**Kick-off: laboratory vacuum induction melting furnace**

Alloy research groups need small, clean ingots within the hour, and production furnaces are far too large for them. We'll build a furnace that melts up to 1 kg of iron, nickel or copper alloy at up to 1,600 °C and casts it as one ingot without letting in air. Plan for 40 a year.

**What it must do**
- Melt below 1 Pa, or under argon from 30 kPa up to atmospheric pressure. The empty chamber reaches 0.01 Pa.
- Turn a full, cold iron charge liquid within 5 minutes, to limit pickup from the crucible.
- Make five ingots in an eight-hour day.
- Let one operator watch the melt, drop in additions during it, and set the pouring rate by eye. Neither pouring nor opening the chamber takes more than 50 N of hand force.
- Refuse to heat with the chamber open, without cooling water, or at pressures where a glow discharge could strike.

**Where it stands**
- At most 1.1 m wide, and 1.75 m high with everything open. It rolls through a 900 mm door and weighs no more than 280 kg dry.
- Supply: 380 V three-phase with neutral, 32 A.
- Water: a chiller at 2 to 3 bar and no more than 30 °C, on 13 mm and 10 mm hose and 8 mm tube.
- Argon comes by 8 mm hose. Pump exhaust goes to a KF16 line. Vacuum joints follow the ISO KF and CF standards, so that customers can change gauges and pumps.

**Money and means**
Parts and labour should stay under €38,000. We have a general machine shop, sheet-metal work, certified welders, a paint line and an assembly floor. Regular suppliers cover castings, forgings, mouldings, rubber, technical ceramics, springs, electronics, plating and heat treatment.

**Design reasoning**

## What a kilogram asks for
Liquid iron weighs about 7.0 g/cm³, so 1 kg fills 143 cm³. An alumina crucible of 52 mm bore holds about 180 cm³ below its lip, which leaves room for stirring.

Heating iron to 1,600 °C takes about 1.35 MJ, or 4.5 kW over 5 minutes. I estimate that half of the coil's power reaches the metal, so 9 kW is needed before any loss. A 10 kW generator leaves almost nothing for radiation, so I take 15 kW. But the crucible's 0.5 kg of alumina can take another 0.9 MJ: 2.25 MJ in 300 s is 7.5 kW, and half of 14.6 kW is 7.3. With pumps and controls the furnace draws 17 kW: 17,000 / (1.73 × 380) = 26 A.

## Where the crucible pivots
Pivoting at the lip would keep the stream in one place. But the lower rear edge of the melting set would then end up 113 mm above the lip, where the lid's shield leaves 65, so the chamber would have to grow by about 50 mm. About an axis through the crucible the same edge swings on a radius of only 100 mm.

The melt's middle then lies only 15 mm below the axis, so 1 kg adds about 0.15 N·m. The price is a wandering stream, from 121 to 29 mm before the axis. A refractory cup with a 110 mm mouth is to catch it above the mould. Only 6 mm is left at the near edge, so trial pours must prove it.

A motor drive would need gearing, control and a way to stop mid-pour. The cost aim decides for a hand lever of 260 mm, which also lets the operator feel the pour. Friction and leads are estimated at 5 N·m, so the hand gives 5 / 0.26 = 19 N. A pin in an arc groove stops the tilt at 0 and 95 degrees, and a sprung ball holds the crucible upright.

## Power and water through a turning shaft
With fixed feedthroughs, water-cooled leads would have to flex in the vacuum beside the melt. Instead coil, crucible and conductors turn together with a bronze rotor of 60 mm, sealed by two greased FKM rings. Air pushes it inward with 0.101 × π/4 × 60² = 286 N, which a PTFE washer takes.

Two bare poles side by side would heat the rotor. So the line is coaxial: the live pole, 12 mm across, runs in a PEEK sleeve through a 16 mm bore in an earthed copper conductor. But for the chamfers at its ends, the copper's thinnest wall there is 1.4 mm, four skin depths at 35 kHz.

## Keeping reactive power out of the transformer
Coil and leads have about 4 µH and 33 mΩ with a melt inside (estimates). At 665 A that is 665² × 0.033 = 14.6 kW of real power, but 585 V of reactance at 35 kHz. A transformer feeding the coil directly would carry about 390 kVA.

A 5 µF capacitor in series cancels the reactance, since 1 / (2π√(4 µH × 5 µF)) = 36 kHz. The secondary then gives only 665 × 0.033 = 22 V, and a tube that passes the core's window twice, against 42 turns, does it.

## A floor shared by mould and pump
A vane pump of 1.1 L/s can't hold 0.01 Pa against outgassing: even if it still pumped there, it would remove 0.011 Pa·L/s. A 600 L/s molecular pump removes 6.

Gate valve and pump are 361 mm long together. On the chamber's left side they would make the furnace at least 1,300 mm wide, where 1,100 is allowed. So they hang under the floor. There the mould's seat and the kerb round the pump port take 290 of the 300 mm bore, which sets the chamber's size. Kerb, slotted screen and hood keep spatter out of the port.

The generator stands beside the chamber. Below it there is no height: rack units and button strip leave 388 mm of the right bay, and the generator is 429 high.

## Walls that hold off air and water
The shell is 4 mm of 304 stainless steel, with 11 mm of water round it and a 2 mm jacket. At 3 bar the jacket sees 0.3 × 166 / 2 = 25 MPa, where 304 yields at about 200. The shell bears 0.4 MPa from outside; a plain tube would yield near 5, before it buckles.

The lid bears 8 kN of air. At 16 mm thick its plain plate reaches 1.24 × 0.101 × (158/16)² = 12 MPa, and about twice that at the edge of its central hole. It weighs about 13 kg before fittings, or 26 N·m about its hinge. Two 100 N gas springs on a 143 mm lever give 29 N·m, which leaves most of the fittings' weight to the hand. The quartz window, 12 mm thick, sees about 5.5 MPa, a ninth of its strength.

## Getting the heat out of the ingot
The copper mould weighs 3.5 kg. If it alone took the 1.35 MJ, it would warm by 1,000 K, and the next charge would wait for hours. So two M8 screws press it onto a copper chill plate with a winding waterway. A solid roof lies between water and vacuum, with no seam.

## No glow, no dry coil
The coil has an epoxy coat under silica braid. Heating is locked out between 1 Pa and 20 kPa, where a glow could strike. The heating contactor also needs both channels of the lid switch, water flow and shut cabinet doors. The generator watches the coil's flow and its own cooling.

## Making forty a year
No press tool or pattern pays at this number. Covers and generator body are laser-cut and folded in 1 to 3 mm steel, mostly with inner radii equal to the thickness. The frame is sawn box tube, welded.

Chamber pieces are rolled, sawn or turned, then TIG-welded. Welding distorts them, so the rotor's bore, the window's seal groove and the top flange's face are finished afterwards. Copper blocks are milled and silver-brazed. Combs and pads round the coil are machinable ceramic, cut without firing.

Pumps, valves, gauges, gas springs, panes, seals, capacitors, semiconductors and switchgear are bought.

## Order of assembly
Weld and coat the frame, then bolt down the leak-tested chamber and fit the chill plate. Hang gate valve and molecular pump, and stand the vane pump on the floor pan. Insert the rotor from inside, then add seals, hub and conductors. Mould and cup go in before cradle, coil and crucible, while there is still room. Window, lid and feeder follow, then switchgear, generator, rack units and doors.

## Check against the brief
- **1 kg:** met. The mould holds 147 cm³ against 143, only 3% to spare; nickel and copper take less.
- **1,600 °C, 0.01 Pa, melting below 1 Pa, five ingots a day:** to be tested.
- **5 minutes:** doubtful with a cold crucible, by the sum above; a thinner one or a closer coil has to be worked out.
- **Argon from 30 kPa:** met; heating is released above 20 kPa.
- **Viewing and additions:** met, by window, slanted sight port and a hopper with a pull stem. The lip pours at heights of 1,046 to 989 mm, and the window's neck shows 1,051 to 901.
- **Hand force:** 19 N at the lever by estimate; lever and lid are to be tested.
- **Lockouts:** provided for lid, common water return and pressure; to be tested. Missed for the chill plate and the jacket, either of which can lose its own water while heating goes on.
- **Width:** met, 994 mm over castor pedals and emergency button, and about 1,060 of 1,100 with both doors open.
- **Height:** met, 1,385 mm shut and 1,564 of 1,750 with the lid open.
- **Door:** met, about 825 of 900 mm over the leads' bows with the castors turned forward.
- **Mass:** estimated at 240 kg, to be weighed. On a level floor the two left castors, on the heavy side, carry about 75 kg each by estimate; on an uneven floor one may carry more, up to half the mass or 120 kg. Castors for 90 kg would fall 30 short, so these are rated 150.
- **Supply and connections:** met, 26 A on average and 24 + 1.1 + 3 = 28 A of 32 in the fullest phase, with the hose, tube and flange sizes given. The coil's flow at 2 bar is to be tested: I estimate 4.4 L/min, and its switch needs 4.
- **Cost:** not costed; quotes and hours must be summed against the €38,000. The hand lever, O-ring rotor and tool-free sheet work serve it.

Weak spots, with the changes and checks they need:
- The base pad passes only 2.5 mm above the cup's rim. Tolerances and growth by heat have to be added up; if they use up the gap, the cup must be lower.
- The chill plate may reach 230 °C by estimate, 30 K above what FKM bears for long. So its ring is a dearer perfluoroelastomer one for 300 °C, and its water must stay fully open. Without flow its hoses would fill with steam, so a flow switch in its own return must hold the heating contactor and set off an alarm: a melt already liquid must then freeze in the crucible, not be poured. This need is missed.
- With its hose blocked, the jacket would boil in time, so its return needs a flow switch on the same contactor. This need is missed too. For both switches the place in the hose, the least flow and the cable have to be worked out, and for the alarm what drives it, since the logic module's four outputs are taken.
- The water circuits have no throttles and may draw 32 to 40 L/min. The buyer must be asked whether the chiller gives that; if not, all but the coil's and the chill plate's need throttles.
- Water must reach the capacitor before the coil, or the capacitor overheats. Swapped hoses could burst it, so the coil's flow switch closes in one direction only: with the water reversed, the generator doesn't heat.
- The lid has a radiation shield but no water. So the feeder's knob is of phenolic, the filler screw of PEEK. The lid's own handle and knob are bare steel and need insulating grips. This need is missed: the grips' material, thickness and hold have to be worked out. So has the lid's temperature after five melts; if it can burn a hand, it needs a water channel.
- The coil's coat lies hidden under its braid, so the manual has the braid inspected at each crucible change; where it is scorched, the coil comes out for a new coat. A crack under sound braid stays unseen, so an electrical test for it has to be worked out.

The model below has neither the two flow switches nor the alarm, nor the grips on the lid's handle and knob. These, the lid's temperature and the other points left open hold up its release.

design.py (build123d, millimetres) builds the pieces and their assembly, and ends with product, the parts list, where each made piece names the folder of its shop programs. Its other words: bodies: what moves as one, the first standing still; joins: how the copies of a body hold; joints: a tree, each at 0 in the pose drawn; holds_by: the pair that keeps a setting, or hand, or load; stops: copies that meet at the end of a range; loops: pins that close a linkage; followers: pushed along until they touch; springs: their two ends; order: each copy with the way it comes from, and how far; show: about six seconds of the product at work; comes_out: pulls right out; along: threaded on before the wire is fixed; yearly: how many are made in a year; spec: the ratings, loads, sizes and flows of such a product; drives: what moves each axis; tools: tool points with their payload; harnesses: wires and cables with their ends, holds and runs, cut to length. Part 1 of 9:

FILE: design.py
"""Laboratory vacuum induction melting furnace: 15 kW, 1 kg of iron, tilted by hand."""
from math import acos, asin, atan2, cos, degrees, dist, hypot, radians, sin, sqrt, tan

from build123d import *


UP, DOWN, LEFT, RIGHT, FRONT, BACK = (0, 0, 1), (0, 0, -1), (-1, 0, 0), (1, 0, 0), (0, -1, 0), (0, 1, 0)
ORIGIN, SIDES, CUT = (0, 0, 0), (-1, 1), Mode.SUBTRACT

# ---- Standards
CLEAR = {3: 3.4, 4: 4.5, 5: 5.5, 6: 6.6, 8: 9}
PITCH = {3: 0.5, 4: 0.7, 5: 0.8, 6: 1, 8: 1.25, 10: 1.5, 12: 1.75}
NUT = {3: (5.5, 2.4), 4: (7, 3.2), 5: (8, 4.7), 6: (10, 5.2), 8: (13, 6.8)}  # ISO 4032: flats, height
CLINCH = {3: (6.3, 1.5, 4.2), 4: (7.9, 2, 5.4), 5: (8.7, 2, 6.4), 6: (11, 4, 8.7)}  # body, height, shank
RIVET_NUT_D, RIVET_NUT_HEAD, RIVET_NUT_THREAD = 6, 7, (-3.5, -8.5)  # M4, with a flush head
STANDOFF_D, SUNK_HEAD, COUNTERBORE = 4.2, 2.24, {4: 8, 5: 10, 6: 11, 8: 14}  # ISO 10642 heads are 2.24 d across
DRILL_POINT, WELD_PLAY, BRAZE_PLAY, PRESS_FIT = 140, 0.2, 0.1, 0.03  # plays and fits are on the diameter
G18, G14, G38 = 9.73, 13.16, 16.66  # ISO 228 pipe threads
PIPE_PITCH = {G18: 0.907, G14: 1.337, G38: 1.337}
KF = {16: (30, 17.2, 20, 16), 25: (40, 26.2, 28, 24), 40: (55, 41.2, 45, 38)}  # ISO 2861: rim, recess, tube, bore
KF_RIM, KF_BACK, KF_GAP = 3, 15, 4
CF_D, CF_T, CF_PCD, CF_BOLTS, CF_HOLE, CF_RECESS, CF_KNIFE, CF_GAP = 202.5, 22, 181, 20, 8.4, 171.5, 166, 0.6  # ISO 3669, CF160
CF_FLOOR, CF_TIP, CF_LAND, CF_FLANK = -1.3, -0.7, 0.2, 20

# ---- Cabinet
WIDTH, DEPTH, BASE_Z, TOP_Z = 940, 600, 85, 830
POST, SILL_H, TUBE_WALL, TUBE_R = 40, 50, 2, 3
RAIL, RAIL_INSET = 32, 4
TOP_T, APRON = 3, 35
SILL_Z, RAIL_Z = BASE_Z + SILL_H, TOP_Z - APRON
BAY_H, BAY_Z = RAIL_Z - SILL_Z, (RAIL_Z + SILL_Z) / 2
POST_X, POST_Y = (WIDTH - POST) / 2, (DEPTH - POST) / 2
INNER_X, INNER_Y = WIDTH / 2 - POST, DEPTH / 2 - POST
RIGHT_BAY = 484
LEFT_BAY = 2 * INNER_X - POST - RIGHT_BAY
UPRIGHT_X = INNER_X - RIGHT_BAY - POST / 2
LEFT_X, RACK_X = LEFT_BAY / 2 - INNER_X, INNER_X - RIGHT_BAY / 2
PANEL_T, PANEL_FOLD = 1.2, 20
SIDE_SHIM = 0.8  # chosen to fit the welded frame
SIDE_W, SIDE_H = 2 * INNER_Y - 2, BAY_H - SIDE_SHIM
SIDE_SCREW_Y, SIDE_SCREW_IN = 180, 13
VENT_D, VENT_PITCH, VENT_COLUMNS, VENT_ROWS, VENT_Z = 5, 15, 32, 18, 293
EMERGENCY_Y, EMERGENCY_Z, EMERGENCY_HOLE = (-170, -105), 735, 22.3  # stop and reset on the right side, IEC 60947-5-1 holes
MUSHROOM_D, MUSHROOM_STEM, MUSHROOM_TRAVEL, BEZEL_H, LEGEND_D, LEGEND_T = 40, 14, 4, 9, 60, 1
RACK_PITCH, STRIP_H, STRIP_T = 105, 61, 2
STRIP_Z = RAIL_Z - 2 * RACK_PITCH - 1 - STRIP_H / 2
STRIP_BUTTONS = [(88.5, -4.5), (188.5, -4.5)]
DOOR_GAP, DOOR_LIFT, PIVOT_IN, PIVOT_D, PIVOT_FLATS, LOCK_WASHER = 3, 2, 9, 4, 10, (11.8, 6.1, 1.6)  # pivots
LEFT_DOOR = (LEFT_BAY - 2 * DOOR_GAP, BAY_H - 2 * DOOR_LIFT)
RIGHT_DOOR = (RIGHT_BAY - 2 * DOOR_GAP, STRIP_Z - STRIP_H / 2 - SILL_Z - 2 * DOOR_LIFT)
PIVOT_X, PIVOT_Y, DOOR_SWING = INNER_X - DOOR_GAP - PIVOT_IN, PIVOT_IN - DEPTH / 2, 105
STAY_W, STAY_T, STAY_ARM, STAY_PIN, STAY_PIN_D, STAY_FLATS, STAY_WASHER = 14, 2, 110, (128, 56), 6, 13, 1  # its stud and its pin, from the door's pivot
STAY_SLOT = [dist(STAY_PIN, (STAY_ARM * cos(radians(swing)), -STAY_ARM * sin(radians(swing)))) for swing in (0, DOOR_SWING)]
STAY_PINS = [(k * (PIVOT_X - STAY_PIN[0]), PIVOT_Y + STAY_PIN[1]) for k in SIDES]
LATCH_Y, LATCH_Z, LATCH_HOLES, DOOR_SWITCH_Z, WELD_NUT_H = -269, 440, 20, 380, 5
PAN_T, PAN_LAP, FLOOR_BEARERS = 2, 17, (-250, 150)
CASTOR_X, CASTOR_Y, CASTOR_TRAIL, WHEEL_D, WHEEL_W = 411, 240, 30, 65, 24
GUSSET, GUSSET_T = 70, 6
REAR_W, REAR_T, REAR_FOLD_L, SERVICE_H, COVER_H = 924, 1.5, 850, 140, 530
SERVICE_Z = RAIL_Z - 1 - SERVICE_H / 2
COVER_Z = SERVICE_Z - SERVICE_H / 2 - 1 - COVER_H / 2
SERVICE_SCREW_Z, COVER_SCREW_Z = (-50, 50), (-230, 0, 230)

# ---- Chamber
CX = -273
FOOT_D, FOOT_T, FLOOR_T = 360, 12, 16
BORE, SHELL_T, JACKET_D, JACKET_T = 300, 4, 334, 2  # walls
LID_D, LID_T, FLANGE_T, LID_TOP = 366, 16, 14, 1175
FLOOR_Z, LID_Z = TOP_Z + FLOOR_T, LID_TOP - LID_T
FLANGE_Z, JACKET_Z, SHELL_SOCKET = LID_Z - FLANGE_T, TOP_Z + FOOT_T, 4
SHELL_Z, SEAM, JACKET_SEAM = FLOOR_Z - 2, 150, 140  # the shell stands in a groove; angles of the long welds
FOOT_SCREW_X, FOOT_SCREW_Y, FLOOR_THREAD, EARTH_AT = 135, 80, 9.5, (70, -30)
LID_SEAL, DOVETAIL = (312, 5.3), (4.6, 8.6)  # mouth and floor of its groove
NECK_D, NECK_BORE = 156, 150
PUMP_Y, PUMP_FLANGE_Z, NECK_SOCKET = 70, 678, 8  # the neck ends in a socket under the floor and is welded in its bore, which leaves the shell's seam open
KERB, KERB_D, SCREEN_T, SCREEN_PITCH = 25, 154, 1.5, 7  # round the kerb of the splash guard the floor holds a litre of spill
SCREEN_FIELD, HOOD_D, HOOD_Y, HOOD_POST, HOOD_H, HOOD_PEG = 134, 166, -5, 5, 38, KERB + 5
GAUGE_PORT_Z, GAUGE_PORT_R, GAUGE_PORTS = 762, 112, (225, 315, 0, 180)  # two gauges, vacuum switch, roughing line
GAS_Z, GAS_R, GAS_PORTS = 1060, 200, (58, 79, 100)  # argon, relief, vent
WATER_BOSSES, BOSS_D, BOSS_L, BOSS_SPIGOT = ((106, 890), (118, 1115)), 20, 14, 16  # low inlet, high outlet
DIVIDER, BAFFLES, BAFFLE_L, BAFFLE = 112, ((40, 0), (320, 1), (200, 0)), 245, (10.5, 4)  # angle; 1 hangs from the top
HOSE_HOLE_R, CABLE_HOLE_R, HOSE_HOLE_D = 194, 215, 20
TIE_LUG, TIE_LUG_T, TIE_LUG_BAR, TIE_LUG_ANGLES, TIE_LUG_Z = (28, 24), 3, 7, (116, 36), (900, 1015)  # for the jacket's hose and the lid switch's cable
WINDOW_Z, WINDOW_D, WINDOW_BORE, WINDOW_Y = 976, 232, 164, -232
RING_T, WINDOW_FLANGE_T, WINDOW_PCD, WINDOW_HUB, WINDOW_RIM, RING_SINK = 12, 24, 183, 196, 4, 5.5
PANE_D, PANE_T, CUSHION_T, WINDOW_SEAL = 172, 12, 1, (158, 3.5)
SHUTTER_T, SHUTTER_GAP, SHUTTER_ARM, SHUTTER_POSE, GRIP_R, DISC_SPRING_H = 3, 1, 105, 46.5, 100, 1
PIVOT_BORE, PIVOT_HEAD, PIVOT_SLOT, GRIP_D, GRIP_H = 8, 13, 1.2, 16, 24
PIVOT_SINK, PIVOT_THREAD = 3, 19
KNOB_D, KNOB_H, KNOB_NECK, KNOB_NECK_L, LOCK_R = 38, 16, 16, 16, 172
LOCK_THREAD, LOCK_WAIST, LOCK_NUT, LOCK_TRAVEL = 9, 6.2, (3.5, 10), 12 * PITCH[8]  # captive screw
HANDLE_D, HANDLE_SPAN, HANDLE_Y, HANDLE_BEND, HANDLE_ROOT = 8, 107, -215, 12, -166
HINGE_Y, HINGE_Z, HINGE_PIN, HINGE_EYE, HINGE_HEEL, LID_SWING = 203, 1152, 10, 11, 12, 75
KNUCKLE_W, FORK_W, FORK_GAP, FORK_WEB, HINGE_ROOT, BUSH_D = 40, 72, 42.2, 2, -26, 12
SHIELD_D, SHIELD_T, SHIELD_GAP, SHIELD_PCD = 230, 1, 8, 190
SWITCH_R, SWITCH_ANGLE, SWITCH_Z, SWITCH_HOLES = 181.5, 7, 6.5, 22  # lid interlock, 180 from the hinge, off before the lid's front is 18 open
STRUT_X, STRUT_TOP, STRUT_FOOT = 186, (59, 1168), (71, 920)  # ball centres as y, z
STRUT_D, STRUT_ROD, STRUT_TUBE, STRUT_STUD, STRUT_POST, STUD_THREAD = 21, 10, 219, 10, 16, 11
DIAL_AT, DIAL_D, DIAL_Z, DIAL_STEM_D, DIAL_STEM_H = (-113, -60), 63, 1249, 21, 28
SIGHT_Y, SIGHT_TILT, SIGHT_STUB, SIGHT_SOCKET, SIGHT_TOP, SIGHT_CAP_D, SIGHT_CAP_H = -46, 20, 45, 10, 103, 46, 43
DIAL_SPIGOT, DIAL_BORE, DIAL_SEAL = 12, 6, (20.6, G14, 2)  # bonded seal on the flat seat of ISO 1179
DIAL_SEAT = DIAL_Z - LID_TOP - DIAL_STEM_H - DIAL_SEAL[2]
SIGHT_BODY, SIGHT_BORE, SIGHT_VIEW, SIGHT_THREAD, SIGHT_PANE, SIGHT_SEAL = 38, 26, 28, (40, 1.5), (36, 4), (29, 2)
FEEDER_Z, CONE_Z, BARREL_Z, BARREL_TOP, BARREL_D = 1212, 1232, 1286, 1344, 83
CAP_D, CAP_T, CAP_GAP, CLAW_R, CLAW_START, CLAW_TOP = 95, 10, 3, 60, 77, 20
STEM_D, STEM_Z, STEM_L, STEM_END, STEM_LIFT, CAP_BOSS, CHUTE_L = 6, 1250, 121, 6, 25, 10, 80
HOPPER_T, CAP_BORE, CAP_RECESS, CLAW_GROOVE = 2, 70, 3, (90, 85, 1.5)  # ISO 1609, ISO-K 63
STEM_SEAL, STEM_BOX, STEM_BOX_Z, STEM_ROOM, STEM_THREAD, GLAND_FLATS = (5.6, 2), 9.2, 5.5, 2.4, (12, 1), 14
FILLER_R, FILLER_THREAD, FILLER_HEAD, FILLER_SEAL = 24.5, (20, 1), (26, 7), (28, 20, 2)  # filling port behind the cap's boss

# ---- Feedthrough and melting set: s runs along the tilt axis from the chamber's axis
TILT_Z, TILT = 1042, 95
SLEEVE_D, SLEEVE_S, GLAND_S, HUB_S, HUB_END, GUARD_END, STUB_END = 102, 138, 187, 209, 262, 266, 305
HUB_D, HUB_POCKET, ROTOR_D, ROTOR_S, ROTOR_END = 106, 96, 60, 112, 236  # inside
ROTOR_FLANGE, ROTOR_PCD, GLAND_PCD, GLAND_SINK = 84, 70, 86, 6
ROTOR_BORE, ROTOR_SEAT, ROTOR_SEAT_L = 47, 50, 40
OUTER_S, OUTER_LAND, OUTER_SEAL, OUTER_SEAL_S = 114, -5, (46, 2), 208  # the outer conductor of the coaxial line; edge of its land for the terminal
INSULATOR_D, INSULATOR_S, INSULATOR_HEAD, INSULATOR_HEAD_S, INSULATOR_END = 16, 107.2, 19, 224, 239
INSULATOR_SEAL, INSULATOR_SEAL_S, SEAL_LEAD = (15.5, 2), 229, (0.5, 30)  # width and angle of a lead-in
POLE_D, POLE_NECK, POLE_CONE, POLE_SEAL, POLE_BOX = 12, 14, 3, (11.5, 2), (15, 2.7)  # the thread passes clear through the ring, which a cone then spreads
TERMINAL_SEAL, TERMINAL_BOX, TERMINAL_FOOT, TERMINAL_SCREW_Y, TERMINAL_SINK = (9.5, 2), (13, 2.7), 19, 12, 5
BOX_D, BOX_L, ROTOR_SEAL, SEAL_ROOM, SPACER_L = 68.4, 24, (59.2, 5), 5.6, 6  # stuffing box
STOP_R, STOP_ANGLE, STOP_PIN, STOP_SEAT, STOP_TRACK = 45, 90, 6, 11, 4.5
DETENT_ANGLE, DETENT_BALL, DETENT_SEAT, DETENT_BORE, DETENT_SPRING = 270, 8, 5, 18, (7.5, 1)
POLE_Y, CONDUCTOR_D, CONDUCTOR_S, TERMINAL_S, TERMINAL_L = 14, 10, 95, 242, 14
TAIL_Z, SLEEVE_BORE, WATER_BORE, CONDUCTOR_THREAD = 20, 9.7, 6, (1, 12)  # pitch and length
TAIL_KNEE, TAIL_BEND, TAIL_SPLAY, TAIL_L = 49, 30, 15, 39  # the tails turn the leads away from the hand on the lever
TAIL_S, BRIDGE_S, BRIDGE_END, BRIDGE_WAY_S, BRIDGE_R = TERMINAL_S + TERMINAL_L / 2, 260, 272, 264.5, 4  # the earthed terminal reaches over the live one
LEAD_NUT_L, LEAD_FERRULE, LEAD_END_L, BOOT_LAP, BOOT_T, BOOT_GRIP = 15, (18, 28), 42, 15, 2, 0.25  # ends of the power leads
BOND_S, BOND_FLAT, BOND_THREAD = 226, 51, 11  # the earth lead's seat at the back of the hub
BOND_ANGLE, BOND_SEAT = 250, 45  # one screw bonds the outer conductor to the hub, and so to earth
TERMINAL_W, TERMINAL_TOP, TERMINAL_SOCKET, TAIL_SOCKET, TERMINAL_WAY, TERMINAL_PLUG = 16, 32, 4, 4, 5.5, (7, 5)
BRIDGE, BRIDGE_AT, SLOT_S = (2 * POLE_Y + TERMINAL_W, TERMINAL_TOP + TERMINAL_FOOT), (0, (TERMINAL_TOP - TERMINAL_FOOT) / 2), 240
LEVER_S, LEVER_ANGLE, LEVER_L, BALL_D = 229, -28, 260, 30
LEVER_D, LEVER_SEAT, LEVER_THREAD = 15, 42, 11.5
HUB_SCREWS = ((217, 140), (227, 218))  # s and angle
KEY_ANGLE, KEY_R, KEY_HOLE, GUARD_SCREW_S, GUARD_SCREWS = 193, 22.5, 8.2, 242, (154, 274)
GUARD_GROOVE = 93.8
COIL_R, COIL_TUBE, COIL_PITCH, COIL_TURNS, COIL_Z, COIL_BEND, COIL_JOG, COIL_END = 47, 8, 12, 6.5, -50, 24, 59, 91
COIL_WALL, COIL_SLANT, COIL_SLEEVE, COIL_BARE, SECONDARY_WALL = 1, 70, 0.4, 15, 1.5
CRUCIBLE_D, CRUCIBLE_BORE, CRUCIBLE_H, RIM_Z, SPOUT = 64, 52, 100, 43, 50
LINER_D, PAD_Z, PAD_T, PAD_R, PAD_W, PAD_SCREWS = 84, -75, 10, 66, 104, [(82, -22), (82, 22)]
COMB_R, COMB_T, COMB_OUT, COMB_THREAD, VENT_HOLE, RETAINER_T, PAD_SINK = 57, 9, 63, 12, 2, 7, 4
COMB_ANGLES, COMB_TOP, RETAINER_BORE, BED_T = (0, 135, 225), 53, 66, 10  # fibre under the crucible and on its rim keeps the heat from pad and retainer
LINER_BORE, LINER_TOP, RIM_FELT, SPOUT_GAP = 66, 32, (78, 13), 36  # felt takes up the scatter of firing and the growth of the hot crucible
CRADLE_T, CRADLE_W, CRADLE_BEND = 5, 72, 6.5
MOULD_Y, MOULD_D, MOULD_H, MOULD_SEAT, MOULD_PLAY, INGOT = -78, 124, 58, 3, 1.2, (61, 68, 45)  # 147 cm3, with room to grow in its seat
CUP_D, CUP_H, CUP_SEAT, CUP_MOUTH, CUP_WALL, CUP_THROAT = 126, 25, 74, 110, 10, 54  # the stream comes down 121 before the tilt axis at 33 degrees, and 29 at 95
MOULD_FLATS, TONGS_D = 88, 118  # the mould is drawn forward to pass the 98 between coil and wall; the cup is tipped up on edge before the window
MOULD_SCREWS, MOULD_FOOT, INSERT_THREAD = [(-50, 0), (50, 0)], 14, (12, 1.25)  # two M8 press the mould on the chill plate with 16 kN
CHILL_D, CHILL_T, CHILL_STEM, CHILL_PITCH, CHILL_L, CHILL_BORE, CHILL_ROOF, CHILL_PLUG = 130, 15, 75, 2, 30, 65, 2, 20
CHILL_SEAL, CHILL_HOLE, CHILL_BOX, CHILL_NUT = (77, 3), CHILL_STEM + 0.5, 83.4, (98, 13)
CHILL_WAY, CHILL_PASSES = 6.6, [(24, 11), (14.4, 22), (4.8, 26)]  # width of the waterway; x and half length of its passes
CHILL_PORTS = [(k * CHILL_PASSES[0][0], 0) for k in SIDES]

# ---- Vacuum set and services
GATE_T, GATE_W, GATE_STROKE, GATE_BONNET = 70, 196, 165, 278
GATE_Z = PUMP_FLANGE_Z - CF_GAP - GATE_T / 2
TURBO_Z, FORELINE_DROP, FORELINE_OUT, BELLOWS_L, ANGLE_LEG = GATE_Z - GATE_T / 2 - CF_GAP, 215, 120, 75, 50
FORELINE_Z = TURBO_Z - FORELINE_DROP
VANE_Y = PUMP_Y - FORELINE_OUT - 2 * KF_GAP - BELLOWS_L - ANGLE_LEG
MOUNT_H, VANE_AXIS, EXHAUST_X = 15, 78, -90
VANE_Z = SILL_Z + PAN_T + MOUNT_H
VANE_PORT = FORELINE_Z - ANGLE_LEG - KF_GAP - VANE_Z
VANE_FEET = [(x, y) for x in (-80, 60) for y in (-66, 66)]
MESH_D, MESH_Z, MESH_T, ROUGHING_Z, ROUGHING_BEND, HOSE_CUFF = 153, -5, 1.5, 600, 42, 18
PLATE_X, PLATE_Y, PLATE_W, PLATE_T, PLATE_FOLD = 220, 170, 400, 2, 25
PLATE_SHIM = 2  # chosen to fit the welded frame
PLATE_H, PLATE_Z = BAY_H - PAN_T - PLATE_SHIM, BAY_Z + (PAN_T - PLATE_SHIM) / 2
GEAR_COVER_H, GEAR_COVER_Z, GEAR_COVER_LIP, GEAR_NOTCH, GEAR_NOTCH_Z = 372, 374, 25, (44, 100), 530
PILLAR_L, PILLARS = 120, [(-157, 325), (180, 325), (-157, 512), (103, 512)]
PLATE_SCREW_IN, PLATE_FEET = 15, (70, 370)
DIN_X, DIN_Z, DIN_L = 15, (450, 270), 356
DUCT_Z, DUCT, DUCT_WALL, SLOT_PITCH, LONG_DUCT, SHORT_DUCT = (540, 360, 180), (30, 50), 1.5, 20, 390, 150
RISER_X = (DUCT[0] - LONG_DUCT) / 2
DUCTS = [(Pos(0, z), LONG_DUCT) for z in DUCT_Z[:2]] + [(Pos((SHORT_DUCT - LONG_DUCT) / 2, DUCT_Z[2]), SHORT_DUCT)] + [(Pos(RISER_X, z) * Rot(0, 0, 90), SHORT_DUCT) for z in DIN_Z]
DIN_SCREWS = [(DIN_X + k * (DIN_L / 2 - 10), z) for k in SIDES for z in DIN_Z]
DUCT_SCREWS = [tuple((place * Pos(k * (length / 2 - 10), 0)).position)[:2] for place, length in DUCTS for k in SIDES]
GEAR = {  # x, height of its rail; width, height, depth, poles
    "Safety relay-1": (174, DIN_Z[0], (22.5, 98, 114, 4)), "Main breaker-1": (133, DIN_Z[0], (54, 82, 76, 3)), "Generator contactor-1": (77, DIN_Z[0], (45, 86, 96, 3)),
    "Motor breaker-1": (26, DIN_Z[0], (45, 90, 82, 3)), "Pump contactor-1": (-25, DIN_Z[0], (45, 58, 64, 4)),
    "Control breaker-1": (-72, DIN_Z[0], (36, 82, 76, 2)), "Control supply-1": (-120, DIN_Z[0], (40, 100, 110, 3)),
    "Logic module-1": (-121, DIN_Z[1], (54, 78, 66, 8)),
    "Control terminals-1": (-45, DIN_Z[1], (91, 48, 50, 26)), "Load terminals-1": (29, DIN_Z[1], (50, 48, 50, 10)), "Mains terminals-1": (110, DIN_Z[1], (104, 56, 54, 13)),
}
END_STOP = (6, 45, 35, 1)
TIER, TIER_STEP, PLATE_WINDOW, PLATE_WINDOW_AT = 16, 12, (110, 70), (122, 190)  # depths of the rows of terminals; the feeders pass the window
LUG_T, EARTH_STUD, STUD_FLANGE = 1, 16, 0.8
LUG_SEAT = STUD_FLANGE + NUT[5][1]  # a lug lies between two nuts, clear of the paint
EARTH_BAR, EARTH_BAR_Z, BAR_STUDS, BAR_SCREWS = (100, 15, 8), 580, [(-20, 0), (20, 0)], [(40, 0), (0, 0), (-40, 0)]
LEAD_D, LEAD_SPAN, LEAD_CLAMP_H, TIE_MOUNT_H = 16, 29, 26, 5
LEAD_POST_D, LEAD_POST_L, LEAD_POSTS_AT = 36, 125, [(-5, -45), (280, -45)]  # so far from the steel, the field of the leads warms it by under 15 K
MANIFOLD_X, MANIFOLD_Z, MANIFOLD_L, MANIFOLD, BRANCHES = -290, (-30, 30), 140, 32, (-35, 0, 35)
MANIFOLD_SCREWS = [(-50, -10.5), (50, 10.5)]
ISOLATOR_X, GLANDS_X, EXHAUST_PORT_X, CABINET_FAN_X = 380, (230, 180), -140, 80
FAN, FAN_T, FAN_HOLES = 120, 25, 105

# ---- Rack units: places are measured from the middle of a panel
RACK_W, RACK_H, RACK_T, RACK_HOLES = 482.6, 104, 3, 465  # IEC 60297 width and holes
CASE_W, CASE_H, CASE_D, CASE_T = 450, 96, 220, 1.2
CASE_SCREWS = [(x, z) for x in (-217, 217) for z in (-36, 36)]
DRIVE_WINDOW, READOUT_WINDOW = (408, 66), (411, 72)
KEYPAD_AT, KEYPAD, KEYPAD_LCD_AT, KEYPAD_LCD, KEY = (-81, -4), (76, 39), (-96, 8), (32, 11), (17, 9)
KEYPAD_KEYS = [(-105 + 24 * i, z) for z in (-5, -16.5) for i in range(3)]
DRIVE_BUTTONS, DRIVE_ROCKER = [(30.5, -1.5), (88.5, -1.5)], (155, -2)
READOUTS, MASK, DIGITS, DIGITS_AT = (-92, 61), (149, 32), (94, 24), [(-96, 13), (63, 13)]
MASK_Z, KEY_MASK_Z, OVAL_KEY, BAR_KEY, BAR_KEY_AT = 13, -21, (13, 8), (40, 8), (-78, -14.5)
LEFT_KEYS = [(x, z) for x in (-136, -114) for z in (-14.5, -25.5)]
RIGHT_KEYS = [(24 + 21.5 * i, -25.5) for i in range(5)] + [(24 + 21.5 * i, -14.5) for i in (0, 1, 4)]
READOUT_LAMPS, READOUT_ROCKER = [(-39, 6), (4, 23), (119, 6)], (174, -17)
ROCKER, ROCKER_HOLE = (24, 33), (21, 29)
BOARD_T, BOARD_R, BOARD_HOLE, BOARD_EDGE, STANDOFF_H, KEY_H = 1.6, 2, 3.2, 4, 10, 12.5
KEY_BOARD, READOUT_BOARD, READOUT_BOARD_X = (100, 88), (320, 88), -16

# ---- Generator: places on the front are measured from the middle of its lower edge
GEN_X, GEN_Y, GEN_W, GEN_D, GEN_H, GEN_T, GEN_FOOT = 306, 10, 190, 506, 429, 1.5, 3
GEN_LIP, (GEN_BOLTS, GEN_FEET) = 15, [[(x, y) for x in (-66, 66)] for y in (-215, 215)]
CONTROL_WINDOW, CONTROL_Z, OUTLET_WINDOW, OUTLET_Z = (151, 195), 311, (159, 152), 89
CONTROL_STUDS = [(x, CONTROL_Z + z) for x in (-60, 60) for z in (-103, 103)]
OUTLET_STUDS = [(x, OUTLET_Z + z) for x in (-84, 84) for z in (-55, 55)]
PANEL_BOARD, PANEL_BOARD_Z = (166, 92), 360
OUTLETS = [(-28, 70), (28, 70)]
GEN_LAMPS = [(-55.5, 378 + 9.5 * i) for i in range(3)] + [(33.5 + 9.5 * i, 342.5) for i in range(3)] + [(33.5 + 9.5 * i, 323.5) for i in range(4)]
TIMER, TIMER_AT, PRESET, PRESETS_AT = (25, 19), (-29, 379.5), (20, 15), [(4 + 28 * i, 388) for i in range(3)]
METER_BEZEL, METER, METER_AT = (68, 38), (54, 26), (-27, 335)
GEN_KNOBS, START_AT, STOP_AT, TOGGLE_AT, GEN_ROCKER, SOCKET_AT = [(-43.5, 294.5), (-6, 294.5)], (36, 296), (58, 296), (60, 268), (56, 237), (-41.5, 241)
PARTITION_X, PARTITION_L, PARTITION_T = -78, 400, 2
COLD_AT, COLD, COLD_PORTS, COLD_CROSS, COLD_WAY = (-75, 100), (180, 130, 20), (-35, 35), -52, 11
COLD_SCREWS = [(x, y) for x in (-82, 82) for y in (-35, 55)]
RECTIFIER_AT, IGBTS_AT, MODULE_HOLES, MODULE_FEET = -55, (0, 55), 80, 110
CORE_AT, CORE, CORE_LEG, CORE_Z = (5, 150), (40, 126, 182), 28, 8.5  # two pairs of U126 cores
CORE_PLAY, CORE_PAD_T, BOBBIN_PAD_T = 4, 1, 3  # sintered cores stray by 3%
CLAMP_T, TIE_X, TIE_Y, TIE_L = 10, 30, -56, 210
BOBBIN_D, BOBBIN_BORE, BOBBIN_L, CHEEK_T, PRIMARY_D, LITZ_HOLE = 58, 52, CORE[2] - 2 * (CORE_LEG + BOBBIN_PAD_T), 6, 76, 6.5
CHEEK_D, BARRIER_D, BARRIER_BORE, PRIMARY_TURNS = 79.8, 85, 80, 42
LITZ_R = (PRIMARY_D + BOBBIN_D) / 4 + 1
SECONDARY_R, SECONDARY_PITCH, SECONDARY_TURNS, SECONDARY_LEAD, TANK_LEAD = 48, 24, 1.5, 135, 54
DRIVER_BOARD, DRIVER_AT, GEN_SUPPLY_AT = (160, 100), (20, 345), (-135, 345)
GEN_FAN_AT, GEN_GLAND_AT, OUTPUT_PLATE = (10, 345), (45, 235), (146, 186)
GEN_BLOCK, GEN_BLOCK_AT, GEN_BLOCK_FEET, GEN_SUPPLY = (60, 44, 36, 6), (10, 227), 74, (98, 82, 30)
OUTPUT_T, TANK, TANK_Z, TANK_PORTS, TANK_SCREWS, SPIGOT_L = 8, (126, 70, 36), 39, (-SECONDARY_R, 5), [(-22, 58), (40, 58)], 16  # from the transformer's middle
COIL_SWITCH, COIL_SWITCH_AT, COIL_SWITCH_PORTS = (60, 56, 32), (80, 262), [(-18, 18), (18, 18)]
OUTPUT_COVER, OUTPUT_COVER_BORE, OUTPUT_COVER_SEAT, OUTPUT_COVER_SCREWS = (50, 86, 90), 24, 33, [(16, -34), (16, 34)]  # 14 of creepage from the live pole every way
BLOCKER, BLOCKER_AT, BLOCKER_POLES, BLOCKER_SCREWS = (36, 58, 32), (14, -85), [(0, -14), (0, 14)], [(0, -23), (0, 23)]  # keeps direct current out of the primary
FIELD_SCREEN, FIELD_SCREEN_T, FIELD_SCREENS_AT = (150, 160), 1.5, [(120, 102), (155, 102)]
WATER_SWITCH_L, THERMAL_AT, SENSOR_AT, SENSOR_EYE, SENSOR_SCREWS = 34, (81, 10), (50, -20), 26, [(-15, 0), (15, 0)]
GEN_COVER_SCREWS = [(y, z) for y in (-200, 0, 200) for z in (9, GEN_H - 9)]


# ---- Places and features
def at(point, z=UP, x=None):
    """A place with its z along a direction."""
    return Location(Plane(origin=point, z_dir=z, x_dir=x or (BACK if abs(Vector(z).X) > 0.999 else RIGHT)))


def polar(r, angle, z=0):
    return (r * cos(radians(angle)), r * sin(radians(angle)), z)


def circle_of(d, count, start=0):
    return [polar(d / 2, start + 360 * i / count)[:2] for i in range(count)]


def corners(w, h, centre=(0, 0)):
    return [(centre[0] + i * w / 2, centre[1] + k * h / 2) for i in SIDES for k in SIDES]


def board_holes(size, centre=(0, 0)):
    """In the corners, and along the edges of a long board."""
    w, h = (v - 2 * BOARD_EDGE for v in size)
    bays = 3 if w > 200 else 1
    return [(centre[0] + w * (i / bays - 0.5), centre[1] + k * h / 2) for i in range(bays + 1) for k in SIDES]


def radial(r, angle, z=0):
    """A place on a cylinder about z, looking outward, with its y upward."""
    return at(polar(r, angle, z), polar(1, angle), polar(1, angle + 90))


def spread(frame, points, z=0, turn=Location()):
    return [frame * Pos(x, y, z) * turn for x, y in points]


def lifted(frame, z):
    return frame * Pos(0, 0, z)


def block(xs, ys, zs, mode=Mode.ADD):
    with Locations((sum(xs) / 2, sum(ys) / 2, sum(zs) / 2)):
        Box(abs(xs[1] - xs[0]), abs(ys[1] - ys[0]), abs(zs[1] - zs[0]), mode=mode)


def raised(sketch, z0, z1, on=None, mode=Mode.ADD):
    """Extrudes a sketch from z0 to z1 of a place."""
    plane = Plane(on or Location()).offset(z0)
    extrude(plane * sketch, amount=z1 - z0, dir=plane.z_dir, mode=mode)


def boss(d, z0, z1, points=((0, 0),), on=None, mode=Mode.ADD):
    with BuildSketch() as s:
        with Locations(*points):
            Circle(d / 2)
    raised(s.sketch, z0, z1, on, mode)


def holes(d, z0, z1, points=((0, 0),), on=None):
    boss(d, z0, z1, points, on, CUT)


def pad(size, z0, z1, points=((0, 0),), r=0, on=None, mode=Mode.ADD):
    with BuildSketch() as s:
        with Locations(*points):
            RectangleRounded(*size, r) if r else Rectangle(*size)
    raised(s.sketch, z0, z1, on, mode)


def windows(size, z0, z1, points=((0, 0),), r=0, on=None, play=0):
    pad((size[0] + play, size[1] + play), z0, z1, points, r, on, CUT)


def hexagon(flats, z0, z1, on=None, mode=Mode.ADD):
    with BuildSketch() as s:
        RegularPolygon(flats / 2, 6, major_radius=False)
    raised(s.sketch, z0, z1, on, mode)


def outline(points):
    """A polygon; a third number rounds that corner."""
    with BuildSketch() as s:
        Polygon(*[p[:2] for p in points], align=None)
        for p in points:
            if len(p) > 2:
                fillet(s.vertices().sort_by_distance((*p[:2], 0))[0], p[2])
    return s.sketch


def turned(profile, on=None, mode=Mode.ADD):
    """Revolves a profile of (radius, z) about the z of a place."""
    on = on or Location()
    revolve(on * (Plane.XZ * outline(profile)), Axis(on), mode=mode)


def collar(d, bore, z0, z1, on=None, mode=Mode.ADD):
    turned([(bore / 2, z0), (d / 2, z0), (d / 2, z1), (bore / 2, z1)], on, mode)


def disc(d, z0, z1, edge=0.5, bore=0, on=None):
    """A turned round with both outer edges chamfered."""
    turned([(bore / 2, z0), (d / 2 - edge, z0), (d / 2, z0 + edge), (d / 2, z1 - edge), (d / 2 - edge, z1), (bore / 2, z1)], on)


def lead_in(d, z, way=-1, wide=0.5, long=0.5):
    """Chamfers the mouth, at z, of a bore that runs this way."""
    turned([(0, z), (d / 2 + wide, z), (d / 2, z + way * long), (0, z + way * long)], mode=CUT)


def pitch_of(d, pitch=None):
    return pitch or PIPE_PITCH.get(d) or PITCH[d]


def core_of(d, pitch=None):
    """The drill for a thread."""
    return round(d - pitch_of(d, pitch), 1)


def point_of(d):
    return d / 2 / tan(radians(DRILL_POINT / 2))


def blind_holes(d, depth, points=((0, 0),), on=None):
    """Drilled down from z = 0 of a place; the drill's point lies beyond the depth."""
    for xy in points:
        turned([(0, -depth - point_of(d)), (d / 2, -depth), (d / 2, 0), (0, 0)], (on or Location()) * Pos(*xy), CUT)


def tapped_holes(d, depth, points=((0, 0),), on=None):
    """Blind threads down from z = 0 of a place, drilled three pitches deeper."""
    holes(d, -depth, 0, points, on)
    blind_holes(core_of(d), depth + 3 * pitch_of(d), points, on)


def nut_seat(length):
    r, head = RIVET_NUT_D / 2, RIVET_NUT_HEAD / 2
    return [(0, -length), (r, -length), (r, r - head), (head, 0), (0, 0)]


def nut_seats(points, z, on=None):
    """Countersunk holes for rivet nuts in the wall whose outer face lies at z."""
    for place in spread(on or Location(), points, z, Rot(180 * (z < 0), 0, 0)):
        turned(nut_seat(2 * TUBE_WALL), place, CUT)


def stud(d, length, pitch=None, on=None):
    """A thread from a shoulder on z = 0 toward -z, with a chamfer and a DIN 76 relief."""
    pitch = pitch_of(d, pitch)
    cut, relief = round(0.75 * pitch, 1), round(4 * pitch) / 2
    turned([(0, -length), (d / 2 - cut, -length), (d / 2, cut - length), (d / 2, -relief), (d / 2 - cut, -relief), (d / 2 - cut, 0), (0, 0)], on)


def seal_depth(ring):
    return round(0.76 * ring[1], 1)


def seal_width(ring):
    return round(1.35 * ring[1], 1)


def seal_groove(ring, z, way=-1):
    """A face groove that squeezes its O-ring by a quarter; the air presses the ring against the inner wall."""
    collar(ring[0] + 2 * seal_width(ring), ring[0], z, z + way * seal_depth(ring), mode=CUT)


def folded(line, t, r=None):
    """The section of a sheet along a middle line with square bends of inner radius r, or t."""
    r = r or t
    points = [Vector(*p) for p in line]
    ways = [(b - a).normalized() for a, b in zip(points, points[1:])]
    edges = {1: [], -1: []}
    for i, p in enumerate(points):
        a, b = ways[max(i - 1, 0)], ways[min(i, len(ways) - 1)]
        turn = round(a.cross(b).Z)
        across = Vector(UP).cross(a + b if turn else a) * t / 2
        for side in SIDES:
            q = p + across * side
            edges[side].append((q.X, q.Y, r if turn == side else r + t) if turn else (q.X, q.Y))
    return outline(edges[-1] + edges[1][::-1])


def tray(w, h, fold, t, on=None):
    """A sheet with its face on z = 0 and four flanges folded to -z, which meet corner to corner."""
    on = on or Location()
    for span, length, turn in ((w, h, 0), (h, w, 90)):
        side = on * Rot(0, 0, turn)
        edge = (span - t) / 2
        raised(folded([(-edge, -fold), (-edge, -t / 2), (edge, -t / 2), (edge, -fold)], t), 2 * t - length / 2, length / 2 - 2 * t, side * at(ORIGIN, FRONT))
        pad((t, length - 2 * t - 0.4), -fold, -2 * t, [(-edge, 0), (edge, 0)], on=side)


def box_tube(w, h, length, mitred=False):
    """Box tube along x, w across and h high; mitres shorten the +y side."""
    with BuildSketch() as s:
        RectangleRounded(w, h, TUBE_R)
        RectangleRounded(w - 2 * TUBE_WALL, h - 2 * TUBE_WALL, TUBE_R - TUBE_WALL, mode=CUT)
    raised(s.sketch, -length / 2, length / 2, at(ORIGIN, RIGHT))
    for k in SIDES if mitred else ():
        raised(outline([(k * (length / 2 + 1), -w / 2 - 1), (k * (length / 2 + 1), w / 2 + 1), (k * (length / 2 - w - 1), w / 2 + 1)]), -h, h, mode=CUT)


def swept(path, d, bore=0):
    """Rod or tube along a path."""
    def ring(end, size):
        return Wire.make_circle(size / 2, Plane(path @ end, z_dir=path % end))

    walls = [face for size in (d, bore) if size for face in Shell.sweep(ring(0, size), path).faces()]
    add(Solid(Shell(walls + [Face(ring(end, d), [ring(end, bore)] if bore else []) for end in (0, 1)])), clean=False)


def kf_ferrule(size, length, on=None, bore=None):
    """An ISO 2861 flange with its face on z = 0 and its tube toward -z."""
    rim, recess, tube, clear = (v / 2 for v in KF[size])
    clear = bore / 2 if bore else clear
    back = KF_RIM + (rim - tube) * tan(radians(KF_BACK))
    turned([(clear, -length), (tube, -length), (tube, -back), (rim, -KF_RIM), (rim, 0), (recess, 0), (recess, -2.5), (clear, -2.5)], on)


def cf_face(on=None):
    """Cuts the recess and knife edge of a CF160 flange into a face on z = 0."""
    edge, foot = CF_KNIFE / 2, CF_KNIFE / 2 + (CF_TIP - CF_FLOOR) / tan(radians(CF_FLANK))
    turned([(0, CF_FLOOR), (edge - CF_LAND, CF_FLOOR), (edge - CF_LAND, CF_TIP), (edge, CF_TIP), (foot, CF_FLOOR), (CF_RECESS / 2, CF_FLOOR), (CF_RECESS / 2, 0), (0, 0)], on, CUT)


def fan_guard(z0, z1, centre):
    """Finger-safe slots and the screw holes for a fan."""
    with BuildSketch() as s:
        for row in range(-6, 7):
            with Locations((centre[0], centre[1] + 8 * row)):
                SlotOverall(2 * round(sqrt(56 ** 2 - (8 * row) ** 2)), 5)
    raised(s.sketch, z0, z1, mode=CUT)
    holes(CLEAR[4], z0, z1, corners(FAN_HOLES, FAN_HOLES, centre))


FLIP = Rot(180, 0, 0)
FROM_FRONT, FROM_RIGHT = at(ORIGIN, FRONT), at(ORIGIN, RIGHT)  # sketches in x, z and in y, z
CF_HOLES = circle_of(CF_PCD, CF_BOLTS, 9)


# ---- Standard parts
def shank(d, length):
    tip = min(0.12 * d, 0.6)
    return [(0, -length), (d / 2 - tip, -length), (d / 2, tip - length)]


def make_cap_screw(d, length):
    head, key = {3: (5.5, 2.5), 4: (7, 3), 5: (8.5, 4), 6: (10, 5), 8: (13, 6)}[d]
    with BuildPart() as p:
        turned(shank(d, length) + [(d / 2, 0), (head / 2, 0), (head / 2, 0.9 * d), (head / 2 - 0.09 * d, d), (0, d)])
        hexagon(key, 0.45 * d, d, mode=CUT)
    return p.part


def make_button_screw(d, length):
    head, high, key = 1.9 * d, 0.55 * d, {3: 2, 4: 2.5, 5: 3}[d]
    with BuildPart() as p:
        turned(shank(d, length) + [(d / 2, 0), (head / 2, 0), (head / 2, 0.15 * high), (0.38 * head, 0.7 * high, 0.6 * d), (0.21 * head, high), (0, high)])
        hexagon(key, 0.3 * high, high, mode=CUT)
    return p.part


def make_sunk_screw(d, length):
    high = (SUNK_HEAD - 1) * d / 2
    with BuildPart() as p:
        turned(shank(d, length) + [(d / 2, -high), (d / 2 + high, 0), (0, 0)])
        hexagon({3: 2, 4: 2.5}[d], -0.4 * d, 0, mode=CUT)
    return p.part


def make_vented_screw(d, length):
    """Its bore lets the air out of a blind hole in the vacuum."""
    screw = make_cap_screw(d, length)
    with BuildPart() as p:
        add(screw)
        holes(d / 4, -length, d)
    return p.part


def make_hex_bolt(d, length):
    flats, high = {6: (10, 4), 8: (13, 5.3)}[d]
    with BuildPart() as p:
        turned(shank(d, length) + [(d / 2, 0), (0, 0)])
        hexagon(flats, 0, high)
    return p.part


def make_rod(d, length):
    with BuildPart() as p:
        turned(shank(d, length) + [(d / 2, 0), (0, 0)])
    return p.part


def make_set_screw(d, length):
    with BuildPart() as p:
        turned(shank(d, length) + [(d / 2, 0), (0, 0)])
        hexagon(d / 2, -0.39 * length, 0, mode=CUT)
    return p.part


def make_nut(d, flats=None, high=None):
    flats, high = (flats, high) if flats else NUT[d]
    with BuildPart() as p:
        hexagon(flats, 0, high)
        holes(d, 0, high)
    return p.part


def make_washer(d, bore, t):
    with BuildPart() as p:
        collar(d, bore, 0, t)
    return p.part


def make_pin(d, length, edge=0.5):
    with BuildPart() as p:
        disc(d, 0, length, edge)
    return p.part


def make_earth_stud(length):
    """ISO 13918, type PT."""
    with BuildPart() as p:
        disc(5, 0, length)
        boss(6.5, 0, STUD_FLANGE)
    return p.part


def make_clinch_stud(d, length):
    with BuildPart() as p:
        turned(shank(d, length) + [(d / 2, 0), (0, 0)], FLIP)
    return p.part


def make_clinch_nut(d):
    body, high, spigot = CLINCH[d]
    with BuildPart() as p:
        collar(body, d, 0, high)
        collar(spigot, d, -0.9, 0)
    return p.part


def make_rivet_nut():
    """As set: its shank has folded into a bulge behind the wall."""
    start, end = RIVET_NUT_THREAD
    with BuildPart() as p:
        turned(nut_seat(-end))
        boss(RIVET_NUT_D + 2, -TUBE_WALL - 1.2, -TUBE_WALL)
        holes(RIVET_NUT_D - 1.2, start, 0)
        holes(4, end, start)
    return p.part


def make_e_clip(groove, d, t):
    with BuildPart() as p:
        collar(d, groove, 0, t)
        block((0, d), (-0.42 * groove, 0.42 * groove), (0, t), CUT)
    return p.part


def make_o_ring(bore, cord):
    with BuildPart() as p:
        Torus((bore + cord) / 2, cord / 2)
    return p.part


def make_kf_stub(size, length):
    with BuildPart() as p:
        kf_ferrule(size, length)
    return p.part


def make_centring_ring(recess, gap=KF_GAP):
    """The carrier sets the gap, at which its O-ring is squeezed by a fifth."""
    r, h, cord = recess / 2 - 0.1, gap / 2, 1.25 * gap
    with BuildPart() as p:
        turned([(r - 1, -h - 2), (r, -h - 2), (r, -h), (r + 1.5, -h), (r + 1.5, h), (r, h), (r, h + 2), (r - 1, h + 2)])
        Torus(r + 0.8 + cord / 2, cord / 2)
    return p.part


def kf_clamp_half(size, side):
    """Half of a hinged clamp ring: the hinge at +x, the lug for the swing bolt at -x."""
    rim, lip = KF[size][0] / 2, KF_GAP / 2 + KF_RIM
    mouth = lip + 3.5 * tan(radians(KF_BACK))
    disc(2 * rim + 11, -8, 8, 2.5)
    pad((13, 16), -5, 5, [(rim + 5.5, 0)], r=4)
    pad((16, 22), -6, 6, [(-rim - 8, 0)], r=3)
    turned([(0, -8), (rim - 3.5, -8), (rim - 3.5, -mouth), (rim, -lip), (rim + 1, -lip), (rim + 1, lip), (rim, lip), (rim - 3.5, mouth), (rim - 3.5, 8), (0, 8)], mode=CUT)
    block((-60, 60), (0, -side * 60), (-10, 10), CUT)
    boss(4, -6.5, 6.5, [(rim + 8.5, side * 3.5)])


def make_kf_jaw(size):
    with BuildPart() as p:
        kf_clamp_half(size, -1)
    return p.part


def make_kf_clamp(size):
    x = -KF[size][0] / 2 - 11
    with BuildPart() as p:
        kf_clamp_half(size, 1)
        turned([(0, 11), (5, 11), (4, 19), (2.5, 19), (2.5, 28), (0, 28)], at((x, 0, 0), BACK))
        raised(outline([(13, -3), (22, -14, 2), (29, -12, 2), (20, 0), (29, 12, 2), (22, 14, 2), (13, 3)]), x - 1, x + 1, FROM_RIGHT)  # wing nut
    return p.part


def make_push_in(port=G18, length=6, flats=13):
    with BuildPart() as p:
        boss(port, -length, 0)
        hexagon(flats, 0, 6)
        disc(13, 6, 20, 1)
        holes(6, -length, 20)
        holes(8, 4, 20)
    return p.part


def make_push_in_elbow():
    """The tube leaves toward -y."""
    mouth = at((0, 0, 14), FRONT)
    with BuildPart() as p:
        boss(G18, -6, 0)
        hexagon(13, 0, 5)
        pad((15, 15), 5, 22, r=3)
        disc(14, 7, 24, 1, on=mouth)
        holes(6, -6, 16)
        holes(5.5, 0, 24, on=mouth)
        holes(8, 8, 24, on=mouth)
    return p.part


def make_cable_gland(d, cable):
    with BuildPart() as p:
        boss(d, -10, 0)
        hexagon(d + 5, 0, 6)
        turned([(0, 6), (d / 2 + 2, 6), (d / 2 + 2, d + 3, 4), (0, d + 3)])
        holes(cable, -10, d + 3)
    return p.part


def make_grommet():
    with BuildPart() as p:
        turned([(6, -TOP_T - 2), (12, -TOP_T - 2), (12, -TOP_T), (HOSE_HOLE_D / 2, -TOP_T), (HOSE_HOLE_D / 2, 0), (12, 0), (12, 2), (6, 2)])
    return p.part


def make_fan_frame():
    with BuildPart() as p:
        pad((FAN, FAN), 0, FAN_T, r=6)
        holes(FAN - 4, 0, FAN_T)
        pad((FAN - 2, 6), 0, 3)
        pad((6, FAN - 2), 0, 3)
        boss(42, 0, 3)
        boss(8, 3, 18)
        pad((FAN - 2, 1.5), FAN_T - 1.5, FAN_T, [(0, 8 * row + 4) for row in range(-7, 7)])  # finger guard
        holes(4, 0, FAN_T, corners(FAN_HOLES, FAN_HOLES))
    return p.part


def make_fan_wheel():
    with BuildPart() as p:
        boss(42, 3.1, 23)
        for i in range(7):
            pad((22, 1.2), 17, 55, on=radial(0, 360 * i / 7, 13) * Rot(0, 0, 40))
        holes(8.1, 3, 18.1)
    return p.part


# ---- Cabinet
def make_front_sill():
    with BuildPart() as p:
        box_tube(POST, SILL_H, WIDTH, mitred=True)
        holes(PIVOT_D + 0.2, 0, SILL_H, [(k * PIVOT_X, PIVOT_Y + POST_Y) for k in SIDES])
    return p.part


def make_rear_sill():
    with BuildPart() as p:
        box_tube(POST, SILL_H, WIDTH, mitred=True)
    return p.part

def make_side_sill():
    with BuildPart() as p:
        box_tube(POST, SILL_H, DEPTH, mitred=True)
        nut_seats([(k * SIDE_SCREW_Y, SIDE_SCREW_IN - POST / 2) for k in SIDES], SILL_H / 2)
    return p.part


def make_front_post():
    with BuildPart() as p:
        box_tube(POST, POST, BAY_H)
    return p.part


def make_rear_post():
    heights = [SERVICE_Z + z for z in SERVICE_SCREW_Z] + [COVER_Z + z for z in COVER_SCREW_Z]
    with BuildPart() as p:
        box_tube(POST, POST, BAY_H)
        nut_seats([(z - BAY_Z, 0) for z in heights], POST / 2)
    return p.part


def make_upright():
    with BuildPart() as p:
        box_tube(POST, POST, BAY_H)
        for side in SIDES:
            nut_seats([(z + k * LATCH_HOLES / 2 - BAY_Z, LATCH_Y + POST_Y) for z in (LATCH_Z, DOOR_SWITCH_Z) for k in SIDES], side * POST / 2, FROM_FRONT)
    return p.part


def make_front_rail():
    with BuildPart() as p:
        box_tube(RAIL, RAIL, WIDTH - 2 * RAIL_INSET, mitred=True)
        holes(PIVOT_D + 0.2, -RAIL, 0, [(-PIVOT_X, PIVOT_Y + POST_Y)])
    return p.part


def make_rear_rail():
    with BuildPart() as p:
        box_tube(RAIL, RAIL, WIDTH - 2 * RAIL_INSET, mitred=True)
    return p.part


def make_side_rail():
    with BuildPart() as p:
        box_tube(RAIL, RAIL, DEPTH - 2 * RAIL_INSET, mitred=True)
        nut_seats([(k * SIDE_SCREW_Y, SIDE_SCREW_IN - POST / 2) for k in SIDES], -RAIL / 2)
    return p.part


def bearer(*screws):
    box_tube(RAIL, RAIL, 2 * POST_Y - RAIL)
    for d, side in ((CLEAR[6], RAIL), (14, -RAIL)):  # the screw's head passes the lower wall
        holes(d, *sorted((0, side)), [(y, 0) for y in screws])


def make_chamber_bearer():
    with BuildPart() as p:
        bearer(-FOOT_SCREW_Y, FOOT_SCREW_Y)
    return p.part


def make_generator_bearer():
    with BuildPart() as p:
        bearer(GEN_Y + GEN_BOLTS[0][1])
        nut_seats([(PLATE_Y + PLATE_SCREW_IN, 0)], -RAIL / 2)
    return p.part


def make_floor_bearer():
    with BuildPart() as p:
        box_tube(RAIL, RAIL, 2 * INNER_Y)
    return p.part


def make_gusset():
    """Fills a corner of the sills at +x, +y; its origin is the castor's stem."""
    x, y = INNER_X - CASTOR_X, INNER_Y - CASTOR_Y
    with BuildPart() as p:
        raised(outline([(x, y), (x - GUSSET, y), (x - GUSSET, y - 25), (x - 25, y - GUSSET), (x, y - GUSSET)]), -GUSSET_T / 2, GUSSET_T / 2)
        holes(13, -GUSSET_T, GUSSET_T)
    return p.part


def make_floor_pan():
    with BuildPart() as p:
        pad((2 * (INNER_X + PAN_LAP), 2 * (INNER_Y + PAN_LAP)), 0, PAN_T)
        windows((POST, POST), 0, PAN_T, corners(2 * POST_X, 2 * POST_Y) + [(UPRIGHT_X, -POST_Y)], r=3, play=8)
        holes(CLEAR[6], 0, PAN_T, [(CX + x, VANE_Y + y) for x, y in VANE_FEET] + STAY_PINS)
        nut_seats([(x, PLATE_Y + PLATE_SCREW_IN) for x in PLATE_FEET], PAN_T)
    return p.part


FOOT_SCREWS = corners(2 * FOOT_SCREW_X, 2 * FOOT_SCREW_Y)
HOSE_HOLES = [polar(HOSE_HOLE_R, angle)[:2] for angle, _ in WATER_BOSSES] + [polar(CABLE_HOLE_R, TIE_LUG_ANGLES[1])[:2]]


def make_worktop():
    chamber = Pos(CX, 0, 0)
    with BuildPart() as p:
        tray(WIDTH, DEPTH, APRON, TOP_T)
        windows((232, 308), -TOP_T, 0, [(0, PUMP_Y - 50)], r=103, on=chamber)  # passes the pump flange
        holes(CLEAR[6], -TOP_T, 0, FOOT_SCREWS, chamber)
        holes(HOSE_HOLE_D, -TOP_T, 0, HOSE_HOLES, chamber)
        holes(CLEAR[6], -TOP_T, 0, GEN_BOLTS, Pos(GEN_X, GEN_Y))
    return p.part


def make_button_strip():
    with BuildPart() as p:
        tray(RIGHT_BAY, STRIP_H, PANEL_FOLD, STRIP_T)
        holes(16.2, -STRIP_T, 0, STRIP_BUTTONS)
        holes(PIVOT_D + 0.2, 0, STRIP_H, [(PIVOT_X - RACK_X, -PIVOT_IN)], FROM_FRONT)
    return p.part


def make_rack_bar():
    edge = (RIGHT_BAY - RACK_HOLES) / 2
    with BuildPart() as p:
        block((edge - 16, edge), (1 - RACK_PITCH, RACK_PITCH - 1), (-6, 0))
        holes(5, -6, 0, [(0, k * RACK_PITCH / 2) for k in SIDES])
    return p.part


def make_side_panel():
    with BuildPart() as p:
        tray(SIDE_W, SIDE_H, PANEL_FOLD, PANEL_T)
        holes(CLEAR[4], -SIDE_H, SIDE_H, [(k * SIDE_SCREW_Y, -SIDE_SCREW_IN) for k in SIDES], FROM_FRONT)
        with Locations((0, VENT_Z - BAY_Z)):
            with GridLocations(VENT_PITCH, VENT_PITCH, VENT_COLUMNS, VENT_ROWS):
                Hole(VENT_D / 2, 2 * PANEL_T)
    return p.part


EMERGENCY_HOLES = [(y, EMERGENCY_Z - BAY_Z) for y in EMERGENCY_Y]


def make_right_side_panel():
    panel = make_side_panel()
    with BuildPart() as p:
        add(panel)
        holes(EMERGENCY_HOLE, -PANEL_T, 0, EMERGENCY_HOLES)
    return p.part


def make_emergency_body():
    """Its bezel bears on z = 0; the barrel behind the panel holds the latch and two contacts that the stem forces open."""
    with BuildPart() as p:
        disc(30, 0, BEZEL_H, 1)
        boss(22, -14, 0)
        disc(20, -36, -13)
        windows((16, 3), -34, -26, [(0, -8.5)])  # terminals
        holes(MUSHROOM_STEM + 0.2, 0, BEZEL_H)
        holes(MUSHROOM_STEM + 3.2, -MUSHROOM_TRAVEL - 8, 0)
    return p.part


def make_emergency_head():
    r, stem, under = MUSHROOM_D / 2, MUSHROOM_STEM / 2, BEZEL_H + MUSHROOM_TRAVEL
    with BuildPart() as p:
        turned([(0, -8), (stem + 1.5, -8), (stem + 1.5, 0), (stem, 0), (stem, under), (r, under, 1), (r, under + 10, 3), (r / 2, under + 13, 30), (0, under + 13)])
    return p.part
